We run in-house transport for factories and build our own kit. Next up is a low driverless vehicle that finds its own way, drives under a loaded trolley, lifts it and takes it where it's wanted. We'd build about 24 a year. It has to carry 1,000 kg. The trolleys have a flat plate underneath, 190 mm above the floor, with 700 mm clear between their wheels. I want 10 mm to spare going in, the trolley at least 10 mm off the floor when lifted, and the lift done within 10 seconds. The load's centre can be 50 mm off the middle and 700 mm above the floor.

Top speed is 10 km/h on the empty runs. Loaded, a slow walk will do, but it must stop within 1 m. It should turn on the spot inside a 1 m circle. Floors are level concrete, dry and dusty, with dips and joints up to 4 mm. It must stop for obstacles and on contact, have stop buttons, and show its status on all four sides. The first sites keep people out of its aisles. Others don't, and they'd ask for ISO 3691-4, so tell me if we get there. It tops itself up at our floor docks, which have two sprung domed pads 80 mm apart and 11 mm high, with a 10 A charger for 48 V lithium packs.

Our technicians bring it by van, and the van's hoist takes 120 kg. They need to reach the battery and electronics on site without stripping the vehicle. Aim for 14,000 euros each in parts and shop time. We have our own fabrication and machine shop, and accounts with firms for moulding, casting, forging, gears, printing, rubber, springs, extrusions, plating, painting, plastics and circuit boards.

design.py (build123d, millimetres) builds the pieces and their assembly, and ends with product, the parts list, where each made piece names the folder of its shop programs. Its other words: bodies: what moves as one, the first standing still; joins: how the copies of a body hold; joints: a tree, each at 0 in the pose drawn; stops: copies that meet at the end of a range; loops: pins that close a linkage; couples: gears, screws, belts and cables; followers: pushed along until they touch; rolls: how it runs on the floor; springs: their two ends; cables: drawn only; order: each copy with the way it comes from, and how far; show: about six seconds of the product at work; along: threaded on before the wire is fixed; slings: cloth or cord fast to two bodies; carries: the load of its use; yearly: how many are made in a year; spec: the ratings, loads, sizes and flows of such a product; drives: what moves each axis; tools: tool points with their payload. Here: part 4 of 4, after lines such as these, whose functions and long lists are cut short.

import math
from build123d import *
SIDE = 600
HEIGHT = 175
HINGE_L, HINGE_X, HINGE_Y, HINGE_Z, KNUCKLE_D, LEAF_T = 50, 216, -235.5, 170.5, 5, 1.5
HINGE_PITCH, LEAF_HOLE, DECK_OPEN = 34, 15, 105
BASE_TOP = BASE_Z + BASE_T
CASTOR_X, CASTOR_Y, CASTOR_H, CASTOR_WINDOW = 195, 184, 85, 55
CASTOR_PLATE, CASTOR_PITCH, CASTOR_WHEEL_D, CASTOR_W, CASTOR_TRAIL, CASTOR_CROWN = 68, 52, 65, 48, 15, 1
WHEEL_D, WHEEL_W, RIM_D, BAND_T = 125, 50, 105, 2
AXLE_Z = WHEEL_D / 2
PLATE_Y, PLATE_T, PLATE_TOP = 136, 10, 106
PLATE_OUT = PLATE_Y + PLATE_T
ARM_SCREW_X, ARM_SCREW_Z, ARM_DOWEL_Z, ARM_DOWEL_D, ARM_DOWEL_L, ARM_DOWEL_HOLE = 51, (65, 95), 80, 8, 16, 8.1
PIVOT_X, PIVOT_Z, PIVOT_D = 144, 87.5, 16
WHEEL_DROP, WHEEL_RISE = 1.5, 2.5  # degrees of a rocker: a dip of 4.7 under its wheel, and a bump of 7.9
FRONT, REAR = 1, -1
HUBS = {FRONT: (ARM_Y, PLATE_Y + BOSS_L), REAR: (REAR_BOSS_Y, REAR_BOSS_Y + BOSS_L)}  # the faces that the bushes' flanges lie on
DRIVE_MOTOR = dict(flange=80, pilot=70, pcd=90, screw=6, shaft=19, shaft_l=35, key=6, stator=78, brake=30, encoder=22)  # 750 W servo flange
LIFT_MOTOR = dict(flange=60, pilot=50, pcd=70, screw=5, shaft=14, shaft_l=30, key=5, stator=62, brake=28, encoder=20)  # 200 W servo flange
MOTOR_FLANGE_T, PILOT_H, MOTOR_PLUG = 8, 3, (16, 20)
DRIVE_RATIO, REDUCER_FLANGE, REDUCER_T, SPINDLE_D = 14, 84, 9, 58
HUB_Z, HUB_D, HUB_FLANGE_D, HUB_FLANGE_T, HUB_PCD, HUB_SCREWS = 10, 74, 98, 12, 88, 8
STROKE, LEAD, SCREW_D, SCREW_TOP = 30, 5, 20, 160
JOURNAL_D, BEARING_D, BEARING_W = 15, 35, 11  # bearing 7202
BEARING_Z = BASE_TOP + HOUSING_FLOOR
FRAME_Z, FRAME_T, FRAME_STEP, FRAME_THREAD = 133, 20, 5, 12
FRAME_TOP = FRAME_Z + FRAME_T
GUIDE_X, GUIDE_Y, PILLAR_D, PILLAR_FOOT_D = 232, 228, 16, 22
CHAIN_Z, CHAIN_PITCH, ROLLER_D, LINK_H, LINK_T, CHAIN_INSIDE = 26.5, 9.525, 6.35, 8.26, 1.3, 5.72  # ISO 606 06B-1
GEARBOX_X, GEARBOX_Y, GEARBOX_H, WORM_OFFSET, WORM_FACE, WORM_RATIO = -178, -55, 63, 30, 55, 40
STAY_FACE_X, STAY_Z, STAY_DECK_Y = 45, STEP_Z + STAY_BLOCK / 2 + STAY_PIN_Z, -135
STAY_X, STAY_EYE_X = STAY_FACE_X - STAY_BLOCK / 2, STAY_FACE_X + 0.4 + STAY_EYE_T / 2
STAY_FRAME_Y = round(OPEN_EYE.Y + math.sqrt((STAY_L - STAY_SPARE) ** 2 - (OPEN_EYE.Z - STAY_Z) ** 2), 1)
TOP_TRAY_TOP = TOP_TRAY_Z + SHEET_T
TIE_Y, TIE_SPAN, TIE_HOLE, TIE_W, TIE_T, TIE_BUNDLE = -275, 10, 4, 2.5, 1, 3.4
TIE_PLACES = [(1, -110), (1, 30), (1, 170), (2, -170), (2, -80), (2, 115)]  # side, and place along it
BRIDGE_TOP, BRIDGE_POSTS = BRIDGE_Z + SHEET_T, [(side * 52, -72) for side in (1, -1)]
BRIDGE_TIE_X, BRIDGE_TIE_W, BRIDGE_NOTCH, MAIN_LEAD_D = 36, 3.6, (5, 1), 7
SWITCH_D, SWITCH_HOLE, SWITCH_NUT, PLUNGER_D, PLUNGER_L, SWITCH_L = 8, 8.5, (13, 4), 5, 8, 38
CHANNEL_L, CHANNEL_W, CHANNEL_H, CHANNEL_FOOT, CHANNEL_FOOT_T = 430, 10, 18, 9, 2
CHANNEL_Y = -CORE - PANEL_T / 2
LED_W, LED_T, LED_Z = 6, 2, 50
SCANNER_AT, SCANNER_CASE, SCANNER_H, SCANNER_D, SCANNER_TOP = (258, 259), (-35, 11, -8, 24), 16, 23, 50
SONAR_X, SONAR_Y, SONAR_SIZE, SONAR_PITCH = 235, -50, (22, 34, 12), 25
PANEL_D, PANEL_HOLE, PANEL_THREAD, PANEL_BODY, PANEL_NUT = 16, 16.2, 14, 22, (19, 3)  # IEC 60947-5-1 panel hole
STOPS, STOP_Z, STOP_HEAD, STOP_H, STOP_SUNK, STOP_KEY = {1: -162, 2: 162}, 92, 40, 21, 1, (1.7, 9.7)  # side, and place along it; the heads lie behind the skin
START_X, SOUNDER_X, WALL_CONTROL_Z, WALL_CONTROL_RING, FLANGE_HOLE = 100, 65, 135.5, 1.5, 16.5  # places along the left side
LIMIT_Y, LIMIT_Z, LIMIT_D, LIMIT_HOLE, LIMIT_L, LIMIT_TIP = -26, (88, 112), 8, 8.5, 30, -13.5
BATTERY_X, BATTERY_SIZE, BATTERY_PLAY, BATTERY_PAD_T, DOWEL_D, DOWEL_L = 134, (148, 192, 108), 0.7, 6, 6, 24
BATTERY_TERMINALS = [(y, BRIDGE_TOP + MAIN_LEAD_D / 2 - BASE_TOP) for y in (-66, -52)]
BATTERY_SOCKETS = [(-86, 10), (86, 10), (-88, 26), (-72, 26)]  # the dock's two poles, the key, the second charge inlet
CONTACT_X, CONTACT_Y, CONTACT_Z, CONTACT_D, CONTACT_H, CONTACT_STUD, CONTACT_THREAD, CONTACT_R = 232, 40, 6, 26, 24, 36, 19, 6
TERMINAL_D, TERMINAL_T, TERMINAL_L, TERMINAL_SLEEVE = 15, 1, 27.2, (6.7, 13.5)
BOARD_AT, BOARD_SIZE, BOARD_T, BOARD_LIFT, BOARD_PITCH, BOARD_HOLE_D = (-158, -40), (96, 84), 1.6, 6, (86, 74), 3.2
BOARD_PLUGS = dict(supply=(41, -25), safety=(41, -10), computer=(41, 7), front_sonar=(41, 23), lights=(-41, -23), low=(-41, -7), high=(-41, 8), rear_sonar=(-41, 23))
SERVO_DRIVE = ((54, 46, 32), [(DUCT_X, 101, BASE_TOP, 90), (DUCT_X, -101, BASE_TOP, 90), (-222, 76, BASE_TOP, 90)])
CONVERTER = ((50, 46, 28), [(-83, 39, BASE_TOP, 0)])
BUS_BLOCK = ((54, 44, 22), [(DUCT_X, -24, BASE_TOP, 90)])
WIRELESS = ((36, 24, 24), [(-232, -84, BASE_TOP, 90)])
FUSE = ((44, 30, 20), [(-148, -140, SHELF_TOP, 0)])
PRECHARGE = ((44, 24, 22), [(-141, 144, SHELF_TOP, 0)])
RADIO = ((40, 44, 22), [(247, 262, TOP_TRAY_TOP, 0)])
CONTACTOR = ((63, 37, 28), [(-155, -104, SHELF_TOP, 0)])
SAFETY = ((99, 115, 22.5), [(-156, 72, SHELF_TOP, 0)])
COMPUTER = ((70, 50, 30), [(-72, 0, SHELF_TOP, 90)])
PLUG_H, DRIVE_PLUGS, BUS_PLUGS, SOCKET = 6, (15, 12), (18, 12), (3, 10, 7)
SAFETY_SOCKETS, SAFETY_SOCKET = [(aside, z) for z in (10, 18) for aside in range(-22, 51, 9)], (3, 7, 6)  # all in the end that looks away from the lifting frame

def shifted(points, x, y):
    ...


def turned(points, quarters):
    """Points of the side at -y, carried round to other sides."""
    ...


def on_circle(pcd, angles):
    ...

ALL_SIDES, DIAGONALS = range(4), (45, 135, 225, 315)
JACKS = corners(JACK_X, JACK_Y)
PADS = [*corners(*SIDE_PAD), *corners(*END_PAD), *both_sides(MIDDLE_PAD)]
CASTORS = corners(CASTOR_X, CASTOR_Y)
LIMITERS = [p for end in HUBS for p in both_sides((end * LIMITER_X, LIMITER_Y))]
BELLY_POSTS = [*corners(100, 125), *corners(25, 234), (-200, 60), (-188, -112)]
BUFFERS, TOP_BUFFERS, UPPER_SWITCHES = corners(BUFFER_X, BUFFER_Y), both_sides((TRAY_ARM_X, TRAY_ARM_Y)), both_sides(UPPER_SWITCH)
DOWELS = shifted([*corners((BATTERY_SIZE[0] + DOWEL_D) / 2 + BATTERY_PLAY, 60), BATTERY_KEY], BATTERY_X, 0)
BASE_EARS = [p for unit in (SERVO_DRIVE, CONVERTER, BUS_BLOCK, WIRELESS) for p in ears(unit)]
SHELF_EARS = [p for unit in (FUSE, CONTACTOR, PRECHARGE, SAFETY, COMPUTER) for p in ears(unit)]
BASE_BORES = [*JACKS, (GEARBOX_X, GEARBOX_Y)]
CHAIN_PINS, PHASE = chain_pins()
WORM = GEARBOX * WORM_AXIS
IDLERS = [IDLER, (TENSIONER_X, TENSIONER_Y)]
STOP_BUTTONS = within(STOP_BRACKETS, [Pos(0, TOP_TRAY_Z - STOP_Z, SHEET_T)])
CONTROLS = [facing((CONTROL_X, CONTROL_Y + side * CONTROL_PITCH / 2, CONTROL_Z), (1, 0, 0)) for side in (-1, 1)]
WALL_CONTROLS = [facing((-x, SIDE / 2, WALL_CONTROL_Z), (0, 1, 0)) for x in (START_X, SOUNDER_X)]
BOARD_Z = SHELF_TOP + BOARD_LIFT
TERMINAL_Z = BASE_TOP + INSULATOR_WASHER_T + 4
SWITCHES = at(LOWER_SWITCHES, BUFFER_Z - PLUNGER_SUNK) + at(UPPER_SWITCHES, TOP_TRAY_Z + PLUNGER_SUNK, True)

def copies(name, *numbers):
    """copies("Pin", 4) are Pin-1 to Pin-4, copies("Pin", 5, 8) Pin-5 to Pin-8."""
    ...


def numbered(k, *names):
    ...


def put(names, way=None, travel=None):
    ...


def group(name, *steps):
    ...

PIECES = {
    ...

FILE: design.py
    **{name: {"bought": size} for size, names in {
        "ISO4762 M3x10": ["Sensor screw"], "ISO4762 M4x8": ["Receiver screw"], "ISO4762 M4x10": ["Drive screw", "Unit screw"], "ISO4762 M4x20": ["Scanner screw"],
        "ISO4762 M5x12": ["Strap screw"], "ISO4762 M5x16": ["Lift motor screw"], "ISO4762 M5x30": ["Rim screw"], "ISO4762 M5x40": ["Housing screw"],
        "ISO4762 M6x16": ["Ball nut screw", "Pad screw"], "ISO4762 M6x25": ["Drive motor screw"],
        "ISO4762 M6x35": ["Post screw"], "ISO4762 M6x65": ["Gearbox screw"],
        "ISO4762 M8x25": ["Front castor screw", "Rear castor screw"], "ISO4762 M8x30": ["Arm screw"], "ISO4762 M8x70": ["Limiter screw"], "ISO4762 M8x100": ["Pillar screw"],
        "ISO7380 M3x6": ["Ball castor screw", "Leaf screw", "Board screw", "Hinge plate screw"], "ISO7380 M3x8": ["Switch screw"], "ISO7380 M3x30": ["Rail screw", "Hinge screw"],
        "ISO7380 M4x6": ["Lanyard screw"], "ISO7380 M4x8": ["Buffer screw", "Channel screw", "Switch bracket screw", "Stop bracket screw", "Belly screw"],
        "ISO10642 M4x10": ["Bridge screw"], "ISO7380 M4x12": ["Tray screw", "Control bracket screw"], "ISO7380 M4x20": ["Stay block screw", "Hanger screw"],
        "ISO7380 M6x16": ["Post cap screw"], "ISO7380 M10x25": ["Idler screw"], "ISO7380 M10x30": ["Tensioner screw"],
        "ISO4035 M8": ["Contact nut"], "ISO4035 M8x1": ["Limit switch nut", "Bumper switch nut"], "ISO7040 M8": ["Terminal nut"],
        "ISO7089 M4": ["Buffer washer", "Lanyard washer"], "ISO7089 M6": ["Stay washer", "Post cap washer"],
        "ISO2338 8x16": ["Arm dowel"], "ISO2338 6x24": ["Battery dowel"], "ISO2338 4x10": ["Deck pin"],
    }.items() for name in names},
}
for name in ("Sensor screw", "Scanner screw", "Leaf screw", "Stay washer", "Lanyard washer", "Deck pin"):
    PIECES[name]["finish"] = "blackened steel"

FLANKS = {1: ("left", 1), 2: ("right", -1)}
CORNERS = {1: "front left", 2: "rear left", 3: "rear right", 4: "front right"}
STAY_FASTENERS = ("Stay block screw", "Lanyard screw", "Lanyard washer")
ROCKERS = {1: "left rocker", 2: "right rocker", 3: "left rear rocker", 4: "right rear rocker"}
ROCKER_CASTORS = {1: 1, 2: 4, 3: 2, 4: 3}
ARMS = dict(enumerate(copies("Rocker arm", 2) + copies("Rear arm", 2), 1))
CASTOR_SCREWS = dict(enumerate([copies(f"{end} castor screw", first, first + 3) for end in ("Front", "Rear") for first in (1, 5)], 1))


def rocker_pieces(k):
    return [ARMS[k], *numbered(k, "Pivot boss", "Castor seat"), *copies("Pivot bush", 8)[k - 1 :: 4], f"Castor plate-{ROCKER_CASTORS[k]}", *CASTOR_SCREWS[k]]


# Each band floats on rubber buffers, the lower on four (12 N/mm together) and the upper on two (6 N/mm), and two plungers rest in its countersinks.
# Their nuts set them 1.5 short of opening, and a countersink lifts them by 3: a shift of 1.5 at a switch, 3 at most at a corner, stops the vehicle.
# An occupied field stops it too. Only to dock does it creep on, at 0.1 m/s and with no wall sweeping sideways at over 0.03 m/s.
# Laden, with 50 ms of reaction, it then takes 14 of the 25 of travel fore and aft (16 where dust allows only 0.6 m/s2) and 5 of the 8 sideways, at under 450 N for both bands.
BODIES = {
    "chassis": ["Base plate-1"],
    **{f"{name} rocker": [
        *rocker_pieces(k), *numbered(k, "Side plate", "Drive motor", "Drive brake", "Drive encoder", "Reducer carrier"),
        *copies("Arm dowel", 4)[k - 1 :: 2], *copies("Arm screw", 8)[k - 1 :: 2], *copies("Drive motor screw", 4 * k - 3, 4 * k),
    ] for k, (name, _) in FLANKS.items()},
    **{ROCKERS[k]: rocker_pieces(k) for k in (3, 4)},
    **{f"{name} wheel": numbered(k, "Reducer hub", "Wheel rim", "Tyre band", "Tyre") + copies("Rim screw", HUB_SCREWS * (k - 1) + 1, HUB_SCREWS * k) for k, (name, _) in FLANKS.items()},
    **{f"{name} rotor": numbered(k, "Drive rotor", "Reducer sun") for k, (name, _) in FLANKS.items()},
    **{f"{name} swivel": numbered(k, "Castor fork") for k, name in CORNERS.items()},
    **{f"{name} castor": numbered(k, "Castor wheels") for k, name in CORNERS.items()},
    **{f"{name} screw": numbered(k, "Ball screw", "Sprocket", "Sprocket key", "Sprocket spacer", "Sprocket nut") + copies("Bearing inner ring", 2 * k - 1, 2 * k) for k, name in CORNERS.items()},
    "gearbox output": ["Gearbox output-1", *numbered(5, "Sprocket", "Sprocket key", "Sprocket nut")],
    "lift rotor": ["Lift rotor-1", "Gearbox worm-1"],
    "idler": ["Idler sprocket-1"],
    "tensioner": ["Idler sprocket-2"],
    "lift": [
        "Lifting frame-1", "Lanyard-1", *numbered(1, "Stay block", "Stay pin", "Stay washer"), *copies("Ball nut screw", 16), *copies("Frame screw", 8), *copies("Deck pad", len(PADS)), *copies("Pad screw", len(PADS)),
        *[c for name in ("Ball nut", "Nut seat", "Nut pad", "Guide sleeve", "Guide bush", "Sleeve circlip", "Sensor screw") for c in copies(name, 4)],
        *[c for name in ("Hinge rail", "Hinge plate", "Fixed leaf", "Rail screw", "Hinge screw", "Hinge plate screw", "Ultrasonic sensor", *STAY_FASTENERS) for c in copies(name, 2)],
    ],
    "deck": ["Deck-1", *numbered(2, "Stay block", "Stay pin", "Stay washer"), *copies("Moving leaf", 2), *copies("Leaf screw", 6), *copies("Deck pin", 2), *[c for name in STAY_FASTENERS for c in copies(name, 3, 4)]],
    "stay rod": ["Gas spring rod-1"],
    "stay tube": ["Gas spring tube-1"],
}


def hinge(name, on, point, axis, **more):
    return {"name": name, "type": "hinge", "on": on, "moves": name, "at": list(point), "axis": list(axis), **more}


X, Y, Z, BELOW = (1, 0, 0), (0, 1, 0), (0, 0, 1), (0, 0, -1)
OUTWARD = [(x, y, 0) for x, y in turned([(0, -1)], ALL_SIDES)]
JOINTS = [
    *[hinge(f"{name} rocker", "chassis", (PIVOT_X, side * sum(HUBS[FRONT]) / 2, PIVOT_Z), Y, range=[-WHEEL_DROP, WHEEL_RISE], holds_by="load") for name, side in FLANKS.values()],
    *[hinge(f"{name} rear rocker", "chassis", (-PIVOT_X, side * sum(HUBS[REAR]) / 2, PIVOT_Z), (0, -1, 0), range=[-WHEEL_DROP, WHEEL_RISE], holds_by="load") for name, side in FLANKS.values()],
    *[hinge(f"{name} wheel", f"{name} rocker", (0, side * (PLATE_OUT + HUB_Z + WHEEL_W / 2), AXLE_Z), Y) for name, side in FLANKS.values()],
    *[hinge(f"{name} rotor", f"{name} rocker", (0, side * PLATE_Y, AXLE_Z), Y) for name, side in FLANKS.values()],
    *[hinge(f"{name} swivel", f"{name.split()[1]} {'rocker' if x > 0 else 'rear rocker'}", (x, y, 70), Z) for name, (x, y) in zip(CORNERS.values(), CASTORS)],
    *[hinge(f"{name} castor", f"{name} swivel", (x - CASTOR_TRAIL, y, CASTOR_WHEEL_D / 2), Y) for name, (x, y) in zip(CORNERS.values(), CASTORS)],
    {"name": "lift", "type": "slide", "on": "chassis", "moves": "lift", "at": [0, 0, FRAME_Z], "axis": list(Z), "range": [0, STROKE]},
    *[hinge(f"{name} screw", "chassis", (x, y, BEARING_Z + BEARING_W), Z) for name, (x, y) in zip(CORNERS.values(), JACKS)],
    hinge("gearbox output", "chassis", (GEARBOX_X, GEARBOX_Y, BASE_TOP), Z),
    hinge("lift rotor", "chassis", tuple(WORM.position), Y),
    *[hinge(name, "chassis", (x, y, CHAIN_Z), Z) for name, (x, y) in zip(("idler", "tensioner"), IDLERS)],
    hinge("deck", "lift", (0, HINGE_Y, HINGE_Z), X, range=[0, DECK_OPEN], holds_by=["Gas spring tube-1", "Gas spring rod-1"]),
    hinge("stay rod", "lift", (STAY_EYE_X, STAY_FRAME_Y, STAY_Z), X),
    {"name": "stay tube", "type": "slide", "on": "stay rod", "moves": "stay tube", "at": [STAY_EYE_X, STAY_DECK_Y, STAY_Z], "axis": [0, -1, 0]},
]
COUPLES = [
    *[{"follows": f"{name} rotor", "drive": f"{name} wheel", "ratio": -DRIVE_RATIO, "between": numbered(k, "Reducer sun", "Reducer hub"), "unit": True} for k, (name, _) in FLANKS.items()],
    *[{"follows": f"{name} screw", "drive": "lift", "ratio": -360 / LEAD, "between": numbered(k, "Ball screw", "Ball nut"), "unit": True} for k, name in CORNERS.items()],
    {"follows": "gearbox output", "drive": "front left screw", "between": ["Sprocket-5", "Sprocket-1"], "belt": "Chain-1"},
    {"follows": "front right screw", "drive": "front left screw", "between": ["Sprocket-4", "Sprocket-1"], "belt": "Chain-1"},
    {"follows": "idler", "drive": "rear left screw", "between": ["Idler sprocket-1", "Sprocket-2"], "belt": "Chain-1", "crossed": True},
    {"follows": "tensioner", "drive": "rear right screw", "between": ["Idler sprocket-2", "Sprocket-3"], "belt": "Chain-1", "crossed": True},
    {"follows": "lift rotor", "drive": "gearbox output", "ratio": WORM_RATIO, "between": ["Gearbox worm-1", "Gearbox output-1"], "unit": True},
]
DIFFUSERS = numbered(1, "Hinge diffuser", "Button diffuser", "Left diffuser", "Diffuser")
UPPER_STRIPS = [*numbered(1, "Upper side strip", "Upper end strip", "Upper left strip"), "Upper end strip-2"]
LOWER_STRIPS = numbered(1, "Lower side strip", "Lower front strip", "Lower left strip", "Lower end strip")
RIM_STRIPS = [c for k in (1, 2) for c in numbered(k, "Rim side strip", "Rim end strip")]
JOINS = [
    *[[c, "Base plate-1", "weld"] for name, count in (("Side rail", 2), ("Cross rib", 2), ("Hinge lug", 8)) for c in copies(name, count)],  # MIG fillets
    *[[c, f"Pivot boss-{k}", "weld"] for k in ROCKERS for c in (ARMS[k], f"Castor seat-{k}")],
    *[[*numbered(k, "Castor seat", "Rocker arm"), "weld"] for k in FLANKS],
    *[[*numbered(k, a, b), "press"] for a, b, count in (("Tyre band", "Wheel rim", 2), ("Guide bush", "Guide sleeve", 4)) for k in range(1, count + 1)],
    *[[f"Pivot bush-{k}", seat, "press"] for k, seat in enumerate(copies("Pivot boss", 4) + copies("Rocker arm", 2) + copies("Pivot boss", 3, 4), 1)],
    *[[c, f"Side plate-{k}", "press"] for k in FLANKS for c in copies("Arm dowel", 4)[k - 1 :: 2]],
    *[[c, "Base plate-1", "press"] for c in copies("Battery dowel", len(DOWELS))],
    *[[c, "Deck-1", "press"] for c in copies("Deck pin", 2)],
    *[[c, tray, "glue"] for band, tray in ((UPPER_STRIPS, "Top tray-1"), (LOWER_STRIPS, "Bumper tray-1")) for c in band],  # acrylic tape 0.25 thick, drawn as contact
    *[[rim, strip, "glue"] for rim, strip in zip(RIM_STRIPS, UPPER_STRIPS)],  # solvent cement
    *[[*numbered(k, "Light strip", "Light channel"), "glue"] for k in range(1, 5)],  # slid in, and held by a spot of silicone at each end
    *[[diffuser, f"Light channel-{k}", "glue"] for k, diffuser in enumerate(DIFFUSERS, 1)],  # clear silicone
    *[[c, "Top tray-1", "tie"] for c in copies("Cable tie", len(TIE_PLACES))],
    *[[c, "Cable bridge-1", "tie"] for c in copies("Bridge tie", 2)],
    ["Battery pad-1", "Battery strap-1", "glue"],
]


def drive_module(k):
    name, side = FLANKS[k]
    out, inward = (0, side, 0), (0, -side, 0)
    return group(
        f"{name} drive",
        put([f"Side plate-{k}"]),
        put(copies("Arm dowel", 4)[k - 1 :: 2], inward, 20),
        put(numbered(k, "Reducer carrier", "Reducer sun", "Reducer hub"), out, 20),
        put(numbered(k, "Drive motor", "Drive brake", "Drive encoder", "Drive rotor"), inward, 50),
        put(copies("Drive motor screw", 4 * k - 3, 4 * k), inward, 140),
        group(f"{name} wheel", put([f"Wheel rim-{k}"]), put(numbered(k, "Tyre band", "Tyre"), inward, 60)),
        put([f"@{name} wheel"], out, 60),
        put(copies("Rim screw", HUB_SCREWS * (k - 1) + 1, HUB_SCREWS * k), out, 60),
    )


def rocker(k, name, side):
    """A rocker comes from above and its castor from below."""
    out, inward, pin = (0, side, 0), (0, -side, 0), (copies("Hinge pin", 2) + copies("Rear hinge pin", 2))[k - 1]
    return [
        group(
            name,
            put([ARMS[k]]),
            put([f"Pivot boss-{k}"], out, 100),
            put([f"Castor seat-{k}"], out, 120),
            put([f"Pivot bush-{k}"], out, 20),
            put([f"Pivot bush-{k + 4}"], inward, 20),
        ),
        put([f"@{name}"], Z, 130),
        put([pin], out, 160),
        put([f"Pin circlip-{k}"], inward, 15),
        put([f"Pin circlip-{k + 4}"], out, 15),
        castor(ROCKER_CASTORS[k]),
        put(CASTOR_SCREWS[k], Z, 40),
    ]


def flank(k):
    """The drive comes from below and slides inward onto its dowels; the rear rocker's finger then comes down on it."""
    name, side = FLANKS[k]
    return [
        *rocker(k, ROCKERS[k], side),
        drive_module(k),
        {"put": [f"@{name} drive"], "path": [[0, side * (ARM_DOWEL_L - PLATE_T + 0.5), 0], [0, 0, -130]]},
        put(copies("Arm screw", 8)[k - 1 :: 2], (0, -side, 0), 40),
        *rocker(k + 2, ROCKERS[k + 2], side),
    ]


def strips(band, first_screw, last_screw):
    screws = copies("Strip screw", first_screw, last_screw)
    return [*[put([band[k]], OUTWARD[k], 20) for k in (0, 2, 1, 3)], put(screws[::2], Y, 20), put(screws[1::2], OUTWARD[0], 20)]


def panel_mount(name, nut, side):
    return [put([name], OUTWARD[side], 70), put([f"Panel nut-{nut}"], OUTWARD[side - 2], PANEL_BODY)]


def castor(k):
    return put(numbered(k, "Castor plate", "Castor fork", "Castor wheels"), BELOW, 100)


def ball_castors(first):
    steps = [put(numbered(k, "Ball castor cup", "Ball castor ball"), BELOW, 30) for k in range(first, first + 4)]
    return [*steps, put(copies("Ball castor screw", 4 * first - 3, 4 * first + 12), BELOW, 30)]


def stay_pin(k, *way):
    return [group(f"stay pin {k}", put([f"Stay pin-{k}"]), put([f"Stay washer-{k}"], (-1, 0, 0), 25)), {"put": [f"@stay pin {k}"], "path": [[25, 0, 0], *way]}]


# Every screw without a lock nut goes in with medium threadlocker.
ORDER = [
    put(["Base plate-1"]),
    put(copies("Side rail", 2) + copies("Cross rib", 2), BELOW, 30),
    put(copies("Hinge lug", 8), Z, 60),
    put(copies("Battery dowel", len(DOWELS)) + copies("Corner post", 4), Z, 60),
    put(copies("Foot block", 4), BELOW, 30),
    put(copies("Post screw", 4), BELOW, 50),
    *ball_castors(1),
    put(copies("Limiter post", 4), Z, 70),
    put(copies("Limiter spring", 2), Z, 70),
    *flank(1), *flank(2),
    put(copies("Limiter collar", 4), Z, 20),
    put(copies("Limiter screw", 4), Z, 90),
    put(copies("Bearing housing", 4), Z, 80),
    *[put(numbered(k, "Bearing outer ring", "Bearing inner ring"), Z, 80) for k in range(1, 9)],
    put(copies("Bearing cap", 4), Z, 60),
    put(copies("Housing screw", 16), Z, 90),
    *[step for k, name in CORNERS.items() for step in (
        group(f"{name} screw", put(numbered(k, "Ball screw", "Ball nut")), put([f"Nut seat-{k}"], Z, 50), put(copies("Ball nut screw", 4 * k - 3, 4 * k), BELOW, 50)),
        put([f"@{name} screw"], Z, 120),
    )],
    group(
        "lift drive",
        put(numbered(1, "Gearbox case", "Gearbox worm", "Gearbox output")),
        put(numbered(1, "Lift motor", "Lift brake", "Lift encoder", "Lift rotor"), Y, 50),
        put(copies("Lift motor screw", 4), Y, 120),
    ),
    put(["@lift drive"], Z, 110),
    put(copies("Gearbox screw", 4), Z, 80),
    put(copies("Sprocket spacer", 4), BELOW, 50),
    *[{"put": [f"Sprocket key-{k}"], "path": [[*on_circle(8, [PHASE[xy]])[0], 0], [0, 0, -45]]} for k, xy in enumerate(BASE_BORES, 1)],
    put(copies("Sprocket", 5), BELOW, 45),
    put(copies("Sprocket nut", 5), BELOW, 30),
    put(copies("Idler spacer", 2), BELOW, 30),
    *[put(numbered(k, "Idler sprocket", "Idler ring"), BELOW, 30) for k in (1, 2)],
    put(["Tensioner nut-1"], Z, 70),
    put(["Idler screw-1", "Tensioner screw-1"], BELOW, 60),
    {"put": ["Chain-1"], "in_place": "threaded"},  # with the four nuts level; its connecting link is drawn as a plain one
    group(
        "limit switches",
        put(["Switch bracket-1"]),
        put(copies("Limit switch", 2), (0, -1, 0), 40),
        put(copies("Limit switch nut", 4)[::2], Y, 30),
        put(copies("Limit switch nut", 4)[1::2], (0, -1, 0), 30),
    ),
    put(["@limit switches"], Z, 100),
    put(copies("Switch bracket screw", 2), Z, 100),
    put([*copies("Servo drive", 3), "Converter-1", "Bus block-1", "Wireless unit-1"], Z, 100),
    put(copies("Drive screw", len(BASE_EARS)) + copies("Tray standoff", 4) + copies("Bridge standoff", 2), Z, 100),
    put(["Cable bridge-1"], Z, 40),
    put(copies("Bridge screw", 2), Z, 40),
    group(
        "electronics",
        put(["Electronics tray-1"]),
        put(numbered(1, "Fuse box", "Contactor", "Precharge unit", "Safety controller", "Computer") + copies("Board standoff", 4), Z, 40),
        put(copies("Unit screw", len(SHELF_EARS)), Z, 40),
    ),
    put(["@electronics"], Z, 50),
    put(copies("Tray screw", 4), Z, 40),
    put(["Interface board-1"], Z, 40),
    put(copies("Board screw", 4), Z, 40),
    put(["Control bracket-1"], Z, 110),
    put(copies("Control bracket screw", 2), Z, 110),
    put(copies("Contact bush", 2), BELOW, 40),
    put(copies("Charge contact", 2), BELOW, 60),
    *[put(copies(name, 2), Z, 110) for name in ("Contact washer", "Contact nut", "Ring terminal", "Terminal nut")],
    *[step for k, (x, y, _) in enumerate(OUTWARD, 1) for step in (
        group(f"light {k}", put([f"Light channel-{k}"]), put([f"Light strip-{k}"], (-y, x, 0), CHANNEL_L + 10)), put([f"@light {k}"], Z, 90))],
    put(copies("Channel screw", 8) + copies("Hanger spacer", 8) + copies("Buffer standoff", 2) + copies("Switch standoff", 4) + copies("Post cap", 4), Z, 90),
    *[step for k in (3, 4) for step in (
        group(f"switch {k}", put([f"Switch plate-{k - 2}"]), put([f"Bumper switch-{k}"], BELOW, 40), put([f"Bumper switch nut-{k}"], BELOW, 30), put([f"Bumper switch nut-{k + 4}"], Z, 30)),
        put([f"@switch {k}"], Z, 60),
    )],
    put(copies("Buffer hanger", 4) + copies("Post cap washer", 4), Z, 40),
    put(copies("Hanger screw", 8) + copies("Switch screw", 4) + copies("Post cap screw", 4), Z, 40),  # the caps' screws are only set snug
    put(copies("Bumper switch", 2) + copies("Laser scanner", 2), Z, 90),
    put(copies("Bumper switch nut", 2), Z, 90),
    put(copies("Bumper switch nut", 5, 6) + copies("Scanner screw", 4), BELOW, 30),
    *[put(numbered(k, "Buffer socket", "Buffer rubber", "Buffer stud"), BELOW if k < 5 else Z, 50) for k in range(1, 7)],
    put(DIFFUSERS, Z, 90),
    *[step for nut, name in enumerate(numbered(1, "Key switch", "Service socket"), 3) for step in panel_mount(name, nut, 1)],
    put(["Battery-1"], Z, 120),
    group("strap", put(["Battery strap-1"]), put(["Battery pad-1"], BELOW, 120)),
    put(["@strap"], Z, 120),
    put(copies("Strap screw", 2), Z, 120),
    group(
        "upper band",
        put(["Top tray-1"]),
        put(["Radio receiver-1"], Z, 50),
        put(copies("Receiver screw", 2), Z, 50),
        put(copies("Stop bracket", 2), BELOW, 30),
        put(copies("Stop bracket screw", 4), BELOW, 50),
        *strips(UPPER_STRIPS, 1, 4),
        *[step for side in STOPS for step in panel_mount(f"Stop button-{side}", side, side)],
        *[step for nut, name in enumerate(numbered(1, "Start button", "Sounder"), 5) for step in panel_mount(name, nut, 2)],
        put(RIM_STRIPS[::2], Z, 30),
        put(RIM_STRIPS[1::2], Z, 30),
    ),
    put(["@upper band"], Z, 80),
    put(copies("Buffer washer", 5, 6), Z, 50),
    put(copies("Buffer screw", 5, 6), Z, 50),
    {"put": copies("Cable tie", len(TIE_PLACES)) + copies("Bridge tie", 2), "in_place": "tied"},  # the harness is laid by now
    group("bumper", put(["Bumper tray-1"]), *strips(LOWER_STRIPS, 5, 12), *ball_castors(5)),
    put(["@bumper"], BELOW, 100),
    put(copies("Buffer washer", 4) + copies("Belly standoff", len(BELLY_POSTS)), BELOW, 40),
    put(copies("Buffer screw", 4), BELOW, 40),
    put(["Belly cover-1"], BELOW, 30),
    put(copies("Belly screw", len(BELLY_POSTS)), BELOW, 30),
    group(
        "lifting frame",
        put(["Lifting frame-1"]),
        put(copies("Guide sleeve", 4), Z, 70),
        put(copies("Guide bush", 4), BELOW, 30),
        put(copies("Sleeve circlip", 4), BELOW, 50),
        put(copies("Deck pad", len(PADS)) + copies("Ultrasonic sensor", 2) + copies("Hinge rail", 2) + ["Stay block-1"] + copies("Lanyard washer", 2), Z, 30),
        put(copies("Hinge plate", 2) + copies("Pad screw", len(PADS)) + copies("Sensor screw", 4), Z, 40),
        put(copies("Rail screw", 2) + copies("Stay block screw", 2) + copies("Lanyard screw", 2), Z, 40),
        put(["Gas spring rod-1", "Gas spring tube-1"], Z, 30),
        *stay_pin(1),
    ),
    put(copies("Guide pillar", 4) + copies("Nut pad", 4), Z, 110),
    put(["@lifting frame"], Z, 90),
    put(copies("Frame screw", 8) + copies("Stop disc", 4), Z, 50),
    put(copies("Pillar screw", 4), Z, 140),  # tightened with the frame on, which centres the pillars
    group(
        "deck",
        put(["Deck-1"]),
        *[put(numbered(k, "Moving leaf", "Fixed leaf"), BELOW, 20) for k in (1, 2)],
        put(copies("Leaf screw", 6) + copies("Deck pin", 2) + ["Stay block-2"] + copies("Lanyard washer", 3, 4), BELOW, 20),
        put(copies("Stay block screw", 3, 4) + copies("Lanyard screw", 3, 4), BELOW, 30),
    ),
    put(["@deck"], Z, 40),
    put(copies("Hinge screw", 2) + copies("Hinge plate screw", 2), Z, 40),
    # The gas spring's second pin and the lanyard are fitted with the deck open, the lanyard under its four screws; here the deck is shut
    *stay_pin(2, [0, 0, 2], [270, 0, 0]),
    {"put": ["Lanyard-1"], "in_place": "tied"},
]

# ---- Wiring
# Rails
#   51.2 V, 45 A, on 10 mm2: battery, with its own 50 A fuse and a main switch that the key works > contactor > bus block.
#   51.2 V from the bus block: 25 A on 4 mm2 to each wheel drive (20 A, held to 33 A peak), 10 A on 1 mm2 to the lift drive (6 A).
#   51.2 V, 2.5 A: the contactor's live side > 5 A fuse > converter, which stays on when the contactor drops; the return goes to the bus block.
#   Precharge, 1.1 A: the contactor's live side > 2 A fuse > relay and 47 ohm > bus block. The drives' 4.5 mF fill in 1 s; the contactor closes once they report 98 % of the pack's voltage.
#   24 V, 5 A: converter > safety controller (scanners, radio, both coils, sounder, the drives' logic and brakes) and > interface board (lights, switches, ultrasonic sensors, computer).
#   5 V: regulator on the interface board for its logic; the computer's own for the wireless unit.
#   Charging, 58.4 V 10 A: floor contacts > the battery's first inlet; service socket > its second, for a charger that revives a flat pack. Both are dead until a charger feeds them.
# Drivers and inputs
#   Each wheel motor and its brake: six loose, finely stranded cores from its servo drive (4 x 2.5 + 2 x 0.5 mm2), which flex with the rocker.
#   Lift motor and its brake: one power lead from its servo drive (4 x 0.75 + 2 x 0.25 mm2). Each encoder: one lead to its motor's drive.
#   Drives: CAN, 24 V and two torque-off channels in one lead from the safety controller, looped from drive to drive.
#   The wheel encoders' signals pass on to the safety controller, which stops the vehicle if it is over the speed for its load and its field.
#   Scanners, stop buttons, radio receiver, bumper switches, start button and key: inputs of the safety controller.
#   Every stop is of category 1: the motors brake, and at standstill, or after 2 s, the torque-off channels and the contactor drop and the holding brakes close.
#   The hand transmitter stops and starts the vehicle from any side and under any load. Only it and the start button on the left flank end a stop.
#   The key's positions are off, run, and brakes released with the torque off.
#   The scanners stand on the base plate and look through the light slot at 92 above the floor, each along two sides. The lift runs only while their fields are clear.
#   They are navigation scanners without a safety rating, so the vehicle works in aisles that are closed to people.
#   Limit switches and ultrasonic sensors: inputs of the interface board, whose three transistors switch the light strips.
# Leads keep 6 or more from the lifting frame, save the two that it carries; those that pass just under its middle bar are tied down on the bridge.
# A sheathed lead is drawn as one round cable with all its cores. Its plugs, and the ties that bundle the leads inside the core, aren't drawn
BACK, RIGHT = (-1, 0, 0), (0, -1, 0)
TRAY_LEAD_Z, TRAY_LANES = TOP_TRAY_TOP + TIE_BUNDLE / 2, (-TIE_Y - 2, -TIE_Y + 2)
BASE_LEAD_Z, SIDE_LANE = BASE_TOP + 2.5, 244.5

MAIN_LEAD_Z, BRIDGE_LEAD_Z, BRIDGE_LANES = BRIDGE_TOP + MAIN_LEAD_D / 2, BRIDGE_TOP + TIE_BUNDLE / 2, (-72, -76, -80)
WHEEL_CORES, CORE_PITCH = ((2.1, "black"), (3.6, "orange"), (3.6, "orange")), 4  # pairs, from the inside of the bow: the brake's, then the motor's
BOW_R, BOW_RISE, BOW_START, ENCODER_BEND_R = 30, 8, 6, 12  # the rise is the slack for the rocker's swing


def port(point, way, body="chassis"):
    """Where a lead leaves a piece, and which way."""
    return body, Vector(point), Vector(way)


def top_plug(unit, u, v, copy=0, pitch=DRIVE_PLUGS, sunk=0, core=0):
    """The plug that lies u toward +x and v toward +y. Two single cores leave one plug side by side, as core 1 and -1."""
    x, y, z, turn = unit[1][copy]
    along_x, along_y = pitch[::-1] if turn else pitch
    return port((x + u * along_x + 3 * core, y + v * along_y, z + unit[0][2] + PLUG_H - sunk), Z)


def bus_plug(u, v, core=0):
    return top_plug(BUS_BLOCK, u, v, pitch=BUS_PLUGS, core=core)


def end_plug(unit, end, aside=0, height=13):
    x, y, z, turn = unit[1][0]
    (u, v), way = turned([(end * unit[0][0] / 2, aside), (end, 0)], [turn // 90])
    return port((x + u, y + v, z + height), (*way, 0))


def safety_plug(k):
    return end_plug(SAFETY, 1, *SAFETY_SOCKETS[k])


def board_plug(name, aside=0):
    return port((*shifted([BOARD_PLUGS[name]], BOARD_AT[0], BOARD_AT[1] + aside)[0], BOARD_Z + BOARD_T), Z)


def side_port(k, x, y, z, way):
    """A port given for the side at -y, carried round to side k."""
    return port((*turned([(x, y)], [k])[0], z), (*turned([way], [k])[0], 0))


def motor_plug(side, encoder=False):
    back = DRIVE_MOTOR["stator"] + DRIVE_MOTOR["brake"] + 8 if encoder else DRIVE_MOTOR["stator"] / 2
    return port((-6 if encoder else -MOTOR_PLUG[0] / 2, side * (PLATE_Y - back), AXLE_Z + DRIVE_MOTOR["flange"] / 2 + (3.5 if encoder else 12.5)), BACK, "left rocker" if side > 0 else "right rocker")


def lift_plug(encoder=False):
    back = LIFT_MOTOR["stator"] + LIFT_MOTOR["brake"] + 8 if encoder else LIFT_MOTOR["stator"] / 2
    return port(WORM.position + Vector(-LIFT_MOTOR["flange"] / 2 - 12, back, 6 if encoder else MOTOR_PLUG[0] / 2), Z)


def battery_terminal(k):
    y, z = BATTERY_TERMINALS[k]
    return port((BATTERY_X - BATTERY_SIZE[0] / 2 - 2, y, BASE_TOP + z), BACK)


def battery_socket(k):
    y, z = BATTERY_SOCKETS[k]
    return port((BATTERY_X + BATTERY_SIZE[0] / 2 + 2, y, BASE_TOP + z), X)


def contact_terminal(side):
    return port((CONTACT_X, side * (CONTACT_Y + TERMINAL_L), TERMINAL_Z + 3), (0, side, 0))


def scanner_plug(side):
    (x, y), (back, _, inner, _) = SCANNER_AT, SCANNER_CASE
    return port((side * (x + back + 3), side * (y + inner), BASE_TOP + SCANNER_H - 4), (0, -side, 0))


def sonar_plug(side):
    return port((side * (SONAR_X - SONAR_SIZE[0] / 2), SONAR_Y, FRAME_TOP + 4), (-side, 0, 0), "lift")


def stop_terminals(k, end):
    """Two leads leave the top of the button's body."""
    return port((STOP_BUTTONS[k - 1] * Pos(2.5 * end, 1 - PANEL_D / 2, 4 - PANEL_BODY)).position, Z)


def wall_terminals(k, end):
    """At either side of the body."""
    return port(WALL_CONTROLS[k].position + Vector(end * (PANEL_D / 2 - 0.6), 4 - PANEL_BODY, 0), (end, 0, 0))


def control_plug(k, way=-1):
    """Under a control's body, or on top of it."""
    return port(CONTROLS[k].position + Vector(4 - PANEL_BODY, 0, way * (PANEL_D / 2 - 0.6)), (0, 0, way))


def switch_tail(k):
    tail = SWITCHES[k] * Pos(0, 0, SWITCH_L)
    return port(tail.position, tail.z_axis.direction)


def strip_end(k, end):
    return side_port(k, end * CHANNEL_L / 2, CHANNEL_Y, LED_Z + LED_T - 0.5, (end, 0))


def round_post(k):
    """From one light strip to the next, outside the corner post."""
    return [(x, y, LED_Z + LED_T - 0.5) for x, y in turned([(-257, CHANNEL_Y), (-257, -227), (CHANNEL_Y, -221)], [k])]


def limit_tail(k):
    return port((-GUIDE_X, LIMIT_TIP - LIMIT_L, LIMIT_Z[k]), RIGHT)


def wireless_plug():
    x, y, z, _ = WIRELESS[1][0]
    return port((x, y + 10, z + WIRELESS[0][2] + PLUG_H), Z)


def lead(d, colour, start, corners_between, end, carried=0, radius=None):
    """A lead of straight runs and round bends; its first `carried` bends move with the piece that it leaves."""
    path = [start[1], *map(Vector, corners_between), end[1]]
    through = [[start[0], list(start[1]), list(start[2])]]
    for k, (a, b, c) in enumerate(zip(path, path[1:], path[2:])):
        arrive, leave = (b - a).normalized(), (c - b).normalized()
        reach = (radius or 3 * d + 1) * math.tan(math.radians(arrive.get_angle(leave)) / 2)
        for point, way in ((b - arrive * reach, arrive), (b + leave * reach, leave)):
            if (point - Vector(through[-1][1])).length > 1 and (point - end[1]).length > 1:
                through.append([start[0] if k < carried else end[0], list(point), list(way)])
    return {"d": d, "finish": f"{colour} rubber", "through": [*through, [end[0], list(end[1]), list(-end[2])]]}


def wheel_cores(side, drive):
    """Three pairs of single cores, one over the other, in one free bow from the motor down to its drive."""
    (rocker, motor_end, _), (_, drive_end, _) = motor_plug(side), top_plug(SERVO_DRIVE, 1, 0, drive)
    cores = []
    for layer, (d, colour) in enumerate(WHEEL_CORES, -1):
        out = layer * CORE_PITCH
        for aside in (CORE_PITCH / 2, -CORE_PITCH / 2):
            start, end = motor_end + Vector(0, aside, out), drive_end + Vector(-out, aside, 0)
            bow = [start - Vector(BOW_START, 0, 0), (end.X, end.Y, start.Z + BOW_RISE)]
            cores.append(lead(d, colour, port(start, BACK, rocker), bow, port(end, Z), carried=1, radius=BOW_R + out))
    return cores


CABLES = [
    # Left wheel motor and brake
    *wheel_cores(1, 0),
    # Right wheel motor and brake
    *wheel_cores(-1, 1),
    # Battery minus to bus block
    lead(7, "black", battery_terminal(1), [(-75, -52, MAIN_LEAD_Z), (-78, -42, 80)], bus_plug(1, -1)),
    # Battery plus to contactor
    lead(7, "red", battery_terminal(0), [(-55, -66, MAIN_LEAD_Z), (-113, -114, 140)], end_plug(CONTACTOR, 1, -10, 18)),
    # Contactor to bus block
    lead(7, "red", end_plug(CONTACTOR, 1, 10, 18), [(-99, -94, 140), (-102, -42, 86)], bus_plug(-1, -1)),
    # Lift motor and brake
    lead(7, "orange", lift_plug(), [(-190, 31, 109), (-234, 61, 109)], top_plug(SERVO_DRIVE, -1, -1, 2)),
    # Lift drive's supply
    lead(6, "black", top_plug(SERVO_DRIVE, 1, -1, 2), [(-210, 61, 112), (-102, -6, 112)], bus_plug(-1, 1)),
    # Right drive's supply, plus
    lead(4.5, "red", top_plug(SERVO_DRIVE, -1, 1, 1, core=1), [(-99, -86, 105), (-75, -24, 89)], bus_plug(1, 0, 1)),
    # Right drive's supply, minus
    lead(4.5, "black", top_plug(SERVO_DRIVE, -1, 1, 1, core=-1), [(-105, -86, 106), (-81, -24, 88)], bus_plug(1, 0, -1)),
    # Left drive's supply, plus
    lead(4.5, "red", top_plug(SERVO_DRIVE, -1, -1, 0, core=1), [(-99, 86, 104), (-75, -6, 89)], bus_plug(1, 1, 1)),
    # Left drive's supply, minus
    lead(4.5, "black", top_plug(SERVO_DRIVE, -1, -1, 0, core=-1), [(-105, 86, 104), (-81, -6, 89)], bus_plug(1, 1, -1)),
    # Contactor's live side to the fuse box
    lead(4, "red", end_plug(CONTACTOR, -1, -10, 18), [(-198, -114, 140), (-207, -137, 126), (-174, -140, 135)], end_plug(FUSE, -1)),
    # Left wheel encoder
    lead(3, "green", motor_plug(1, True), [(-19, 20, 106), (-78, 86, 98)], top_plug(SERVO_DRIVE, 1, -1, 0), carried=1, radius=ENCODER_BEND_R),
    # Right wheel encoder
    lead(3, "green", motor_plug(-1, True), [(-19, -20, 106), (-78, -86, 98)], top_plug(SERVO_DRIVE, 1, 1, 1), carried=1, radius=ENCODER_BEND_R),
    # Lift encoder
    lead(4, "green", lift_plug(True), [(-190, 98, 96), (-206, 96, 98), (-234, 91, 98)], top_plug(SERVO_DRIVE, -1, 1, 2)),
    # Left wheel's speed to the safety controller
    lead(3, "green", top_plug(SERVO_DRIVE, 1, 1, 0), [(-78, 116, 91), (-98, 86, 132)], safety_plug(4)),
    # Right wheel's speed to the safety controller
    lead(3, "green", top_plug(SERVO_DRIVE, -1, -1, 1), [(-102, -116, 101), (-83, 46, 114), (-96, 77, 132)], safety_plug(3)),
    # Right charge contact
    lead(4, "black", contact_terminal(-1), [(232, -86, 57)], battery_socket(0)),
    # Left charge contact
    lead(4, "red", contact_terminal(1), [(232, 86, 57)], battery_socket(1)),
    # Service socket to the battery's second inlet
    lead(5, "black", control_plug(1), [(229, -72, 73)], battery_socket(3)),
    # 5 A fuse to converter
    lead(3, "red", end_plug(FUSE, 1, 6), [(-93, -134, 135), (-98, 27, 90)], top_plug(CONVERTER, -1, -1, sunk=4)),
    # Converter's return
    lead(3, "black", bus_plug(-1, 0, 1), [(-99, -24, 89), (-68, 27, 99)], top_plug(CONVERTER, 1, -1, sunk=4)),
    # 2 A fuse to the precharge unit
    lead(2.5, "red", end_plug(FUSE, 1, -8), [(-100, -148, 135), (-76, 0, 159), (-100, 150, 132)], end_plug(PRECHARGE, 1, 6, 10)),
    # Precharge unit to bus block
    lead(2.5, "red", end_plug(PRECHARGE, 1, -6, 10), [(-93, 138, 132), (-107, -10, 88), (-105, -24, 80)], bus_plug(-1, 0, -1)),
    # Precharge coil
    lead(3, "black", end_plug(PRECHARGE, 1, -6, 18), [(-113, 138, 140), (-92, 130, 145), (-100, 113, 140)], safety_plug(16)),
    # 24 V to the interface board
    lead(3, "black", board_plug("supply"), [(-117, -65, 144), (-36, -30, 127), (-68, 51, 85)], top_plug(CONVERTER, 1, 1, sunk=4)),
    # 24 V to the safety controller
    lead(3, "black", top_plug(CONVERTER, -1, 1, sunk=4), [(-98, 51, 82), (-86, 56, 99), (-83, 57, 130), (-104, 68, 132)], safety_plug(2)),
    # Control lead to the left drive
    lead(4, "grey", top_plug(SERVO_DRIVE, -1, 0, 0), [(-102, 101, 89), (-83, 94, 119), (-100, 95, 132)], safety_plug(5)),
    # Control lead on to the lift drive
    lead(4, "grey", top_plug(SERVO_DRIVE, -1, 1, 0), [(-102, 116, 111), (-210, 91, 104)], top_plug(SERVO_DRIVE, 1, 1, 2)),
    # Control lead on to the right drive
    lead(4, "grey", top_plug(SERVO_DRIVE, -1, 0, 2), [(-234, 76, 106), (-122, -26, 114), (-102, -101, 98)], top_plug(SERVO_DRIVE, -1, 0, 1)),
    # Front scanner
    lead(3, "black", scanner_plug(1), [(226, 236, 59), (195, SIDE_LANE, BASE_LEAD_Z), (-20, SIDE_LANE, BASE_LEAD_Z), (-45, 234, BASE_LEAD_Z), (-112, 234, BASE_LEAD_Z), (-133, 200, BASE_LEAD_Z), (-94, 137, 80), (-91, 113, 132)], safety_plug(7)),
    # Rear scanner
    lead(3, "black", scanner_plug(-1), [(-226, -236, 59), (-195, -SIDE_LANE, 54), (-120, -SIDE_LANE, 54), (-131, -183, 54), (-102, 34, 86), (-89, 86, 140)], safety_plug(13)),
    # Front stop button to the left one
    lead(3, "black", stop_terminals(1, -1), [(260, -159.5, 126), (TRAY_LANES[0], -135, TRAY_LEAD_Z), (TRAY_LANES[0], 180, TRAY_LEAD_Z), (180, TRAY_LANES[0], TRAY_LEAD_Z), (-130, TRAY_LANES[0], TRAY_LEAD_Z), (-159.5, 260, 126)], stop_terminals(2, 1)),
    # Left stop button, with a loop for the band's travel
    lead(3, "black", stop_terminals(2, -1), [(-164.5, 260, 124), (-164.5, 228, 124), (-146, 205, 112), (-140, 178, 112), (-128, 169, 123), (-108, 151, 136), (-87, 122, 140)], safety_plug(17)),
    # Radio receiver to the sounder
    lead(3, "black", end_plug(RADIO, -1, 15, 10), [(212, 277, 130), (195, TRAY_LANES[1], TRAY_LEAD_Z), (-20, TRAY_LANES[1], TRAY_LEAD_Z), (-45, 282, WALL_CONTROL_Z)], wall_terminals(1, 1)),
    # On to the start button
    lead(3, "black", wall_terminals(1, -1), [], wall_terminals(0, 1)),
    # Start button, sounder and receiver, with a loop
    lead(3, "black", wall_terminals(0, -1), [(-140, 282, WALL_CONTROL_Z), (-140, 256, WALL_CONTROL_Z), (-136, 238, 110), (-136, 185, 110), (-88, 137, 148), (-97, 104, 140)], safety_plug(15)),
    # Key switch to the battery's main switch
    lead(3, "black", control_plug(0), [(229, -96, 84), (217, -88, 73)], battery_socket(2)),
    # Key switch to the safety controller
    lead(3, "black", control_plug(0, 1), [(229, -96, 118), (125, -106, 116), (49, -108, 116), (49, BRIDGE_LANES[2], BRIDGE_LEAD_Z), (-58, BRIDGE_LANES[2], BRIDGE_LEAD_Z), (-98, -63, 121), (-103, 22, 140), (-92, 50, 132)], safety_plug(0)),
    # Lower band, front switch
    lead(3, "black", switch_tail(0), [(238, 100, 71), (214, 0, 80), (212, -100, 122), (125, -105, 119), (52.5, -99, 119), (52.5, BRIDGE_LANES[1], BRIDGE_LEAD_Z), (-54, BRIDGE_LANES[1], BRIDGE_LEAD_Z), (-75, -69, 115), (-86, 42, 108), (-98, 59, 132)], safety_plug(1)),
    # Front ultrasonic sensor, with a loop on the battery for the stroke
    lead(3, "black", sonar_plug(1), [(160, SONAR_Y, 157), (160, -104, 158), (130, -120, 124), (56, -98, 122), (56, BRIDGE_LANES[0], BRIDGE_LEAD_Z), (-50, BRIDGE_LANES[0], BRIDGE_LEAD_Z), (-64, -68, 147), (-117, -17, 148)], board_plug("front_sonar")),
    # Contactor coil and auxiliary contact
    lead(3, "black", end_plug(CONTACTOR, -1, 10, 18), [(-201, -94, 140), (-191, -68, 144), (-100, 48, 147), (-92, 68, 140)], safety_plug(11)),
    # Lower band, rear switch
    lead(3, "black", switch_tail(1), [(-238, 26, 68), (-170, 60, 110), (-92, 97, 114), (-96, 104, 132)], safety_plug(6)),
    # Upper band, left switch
    lead(3, "black", switch_tail(2), [(*UPPER_SWITCHES[0], 73), (-81, 236, 68), (-121, 227, 62), (-130, 196, 64), (-118, 175, 75), (-96, 152, 131), (-89, 122, 132)], safety_plug(8)),
    # Upper band, right switch
    lead(3, "black", switch_tail(3), [(*UPPER_SWITCHES[1], 78), (-73, -237, 67), (-121, -228, 65), (-131, -193, 69), (-67, -118, 86), (-76, 63, 118), (-100, 77, 140)], safety_plug(12)),
    # Low limit switch
    lead(3, "black", limit_tail(0), [(-232, -65, LIMIT_Z[0]), (-207, -64, 137), (-199, -47, 144)], board_plug("low")),
    # High limit switch
    lead(3, "black", limit_tail(1), [(-232, -54, LIMIT_Z[1]), (-213, -53, 127), (-206, -51, 137), (-199, -32, 143)], board_plug("high")),
    # Rear ultrasonic sensor, with a loop for the stroke
    lead(3, "black", sonar_plug(-1), [(-160, SONAR_Y, 157), (-160, -17, 157), (-199, -17, 157)], board_plug("rear_sonar")),
    # Rear light
    lead(2, "black", strip_end(3, 1), [(-252.5, -217, 51.5), (-244, -231, 53), (-247, -204, 85), (-247, -160, 110), (-211, -97, 128), (-199, -61, 145)], board_plug("lights", 2)),
    # Right light
    lead(2, "black", strip_end(0, -1), [(-222, -252.5, 51.5), (-222, -236, BASE_LEAD_Z), (-195, -SIDE_LANE, BASE_LEAD_Z), (-122, -SIDE_LANE, BASE_LEAD_Z), (-135, -142, BASE_LEAD_Z), (-223, -106, 117), (-199, -65, 141)], board_plug("lights", -2)),
    # Lights, rear to left
    lead(2, "black", strip_end(3, -1), round_post(3), strip_end(2, 1)),
    # Lights, front to right
    lead(2, "black", strip_end(1, -1), round_post(1), strip_end(0, 1)),
    # CAN from the board to the safety controller
    lead(3, "grey", board_plug("safety"), [(-117, -50, 141), (-101, 29, 149), (-94, 59, 140)], safety_plug(10)),
    # 24 V and CAN to the computer
    lead(3, "grey", board_plug("computer"), [(-117, -33, 152), (-99, -45, 149), (-86, -45, 140)], end_plug(COMPUTER, -1, 14, 18)),
    # Scan data to the computer
    lead(3, "blue", end_plug(COMPUTER, 1, 14, 18), [(-86, 43, 140), (-101, 50, 140)], safety_plug(9)),
    # Wireless unit
    lead(3, "black", wireless_plug(), [(-232, -74, 92), (-201, -68, 148), (-72, -45, 140)], end_plug(COMPUTER, -1, 0, 18)),
]

product = {
    "name": "Low-profile lifting AGV, 1,000 kg",
    "yearly": 24,
    "pieces": PIECES,
    "bodies": BODIES,
    "joins": JOINS,
    "joints": JOINTS,
    "stops": [
        *[{"joint": name, "at": -WHEEL_DROP, "between": numbered(k, "Castor seat", "Limiter collar")} for k, name in ROCKERS.items()],
        *[{"joint": name, "at": WHEEL_RISE, "between": numbered(k, "Castor seat", "Limiter post")} for k, name in ROCKERS.items()],
        {"joint": "lift", "at": 0, "between": ["Guide sleeve-1", "Guide pillar-1"]},
        {"joint": "lift", "at": STROKE, "between": ["Guide sleeve-1", "Stop disc-1"]},
        {"joint": "deck", "at": 0, "between": ["Deck-1", "Deck pad-2"]},
    ],
    "loops": [{"between": ["stay tube", "deck"], "at": [STAY_EYE_X, STAY_DECK_Y, STAY_Z], "axis": list(X)}],
    "couples": COUPLES,
    "followers": [{"joint": f"{name} rear rocker", "between": numbered(k, "Rear arm", "Side plate"), "toward": -1} for k, (name, _) in FLANKS.items()],
    "springs": [{"copy": f"Limiter spring-{k}", "from": ["chassis", [x, y, BASE_TOP]], "to": [ROCKERS[k + 2], [x, y, CASTOR_H]]} for k, (x, y) in enumerate(LIMITERS[2:], 1)],
    "slings": [["Lanyard-1", "lift", "deck"]],
    "rolls": {"along": list(X), "wheels": [[f"{name} wheel", f"Tyre-{k}"] for k, (name, _) in FLANKS.items()] + [[f"{name} castor", f"Castor wheels-{k}"] for k, name in CORNERS.items()]},
    "drives": [
        # 2.4 N m x 14 at 92 %; the current is held to the reducer's 50 N m; 6,000 rpm gives 10 km/h.
        # With 1,000 kg the controller keeps to 1 m/s and, above the docking creep, to 0.6 m/s2, which stops it in 0.83 m either way with all six wheels on the floor
        *[{"joint": f"{name} wheel", "by": numbered(k, "Drive motor", "Drive rotor"), "rated": 31, "peak": 50, "speed": 2570, "brake": True} for k, (name, _) in FLANKS.items()],
        # 0.64 N m x 40 at 58 %, chain 95 %, screws 90 %; the gearbox's 18 N m limits the peak
        {"joint": "lift", "by": ["Lift motor-1", "Lift rotor-1"], "rated": 15000, "peak": 19000, "speed": 6, "brake": True},
    ],
    # The load's centre lies within 75 of the deck's middle, and at most 1,200 above the floor
    "tools": [{"on": "Deck-1", "at": [0, 0, HEIGHT], "payload_kg": 1000}],
    "carries": [{"on": ["Deck-1"], "newtons": 9810}],
    "cables": CABLES,
    "order": ORDER,
    "show": [
        {"light": True, "seconds": 0.5},
        {"move": {"roll": 400}, "seconds": 1.3},
        {"move": {"lift": STROKE}, "seconds": 1.3},
        {"move": {"roll": 0}, "seconds": 1.3},
        {"move": {"lift": 0}, "seconds": 1},
        {"move": {"deck": DECK_OPEN}, "seconds": 1},
        {"move": {"deck": 0}, "seconds": 0.8},
    ],
    "spec": {"size": [SIDE, SIDE + WALL_CONTROL_RING, HEIGHT], "grams": 90000, "volts": 51.2, "watts": 1800},
}
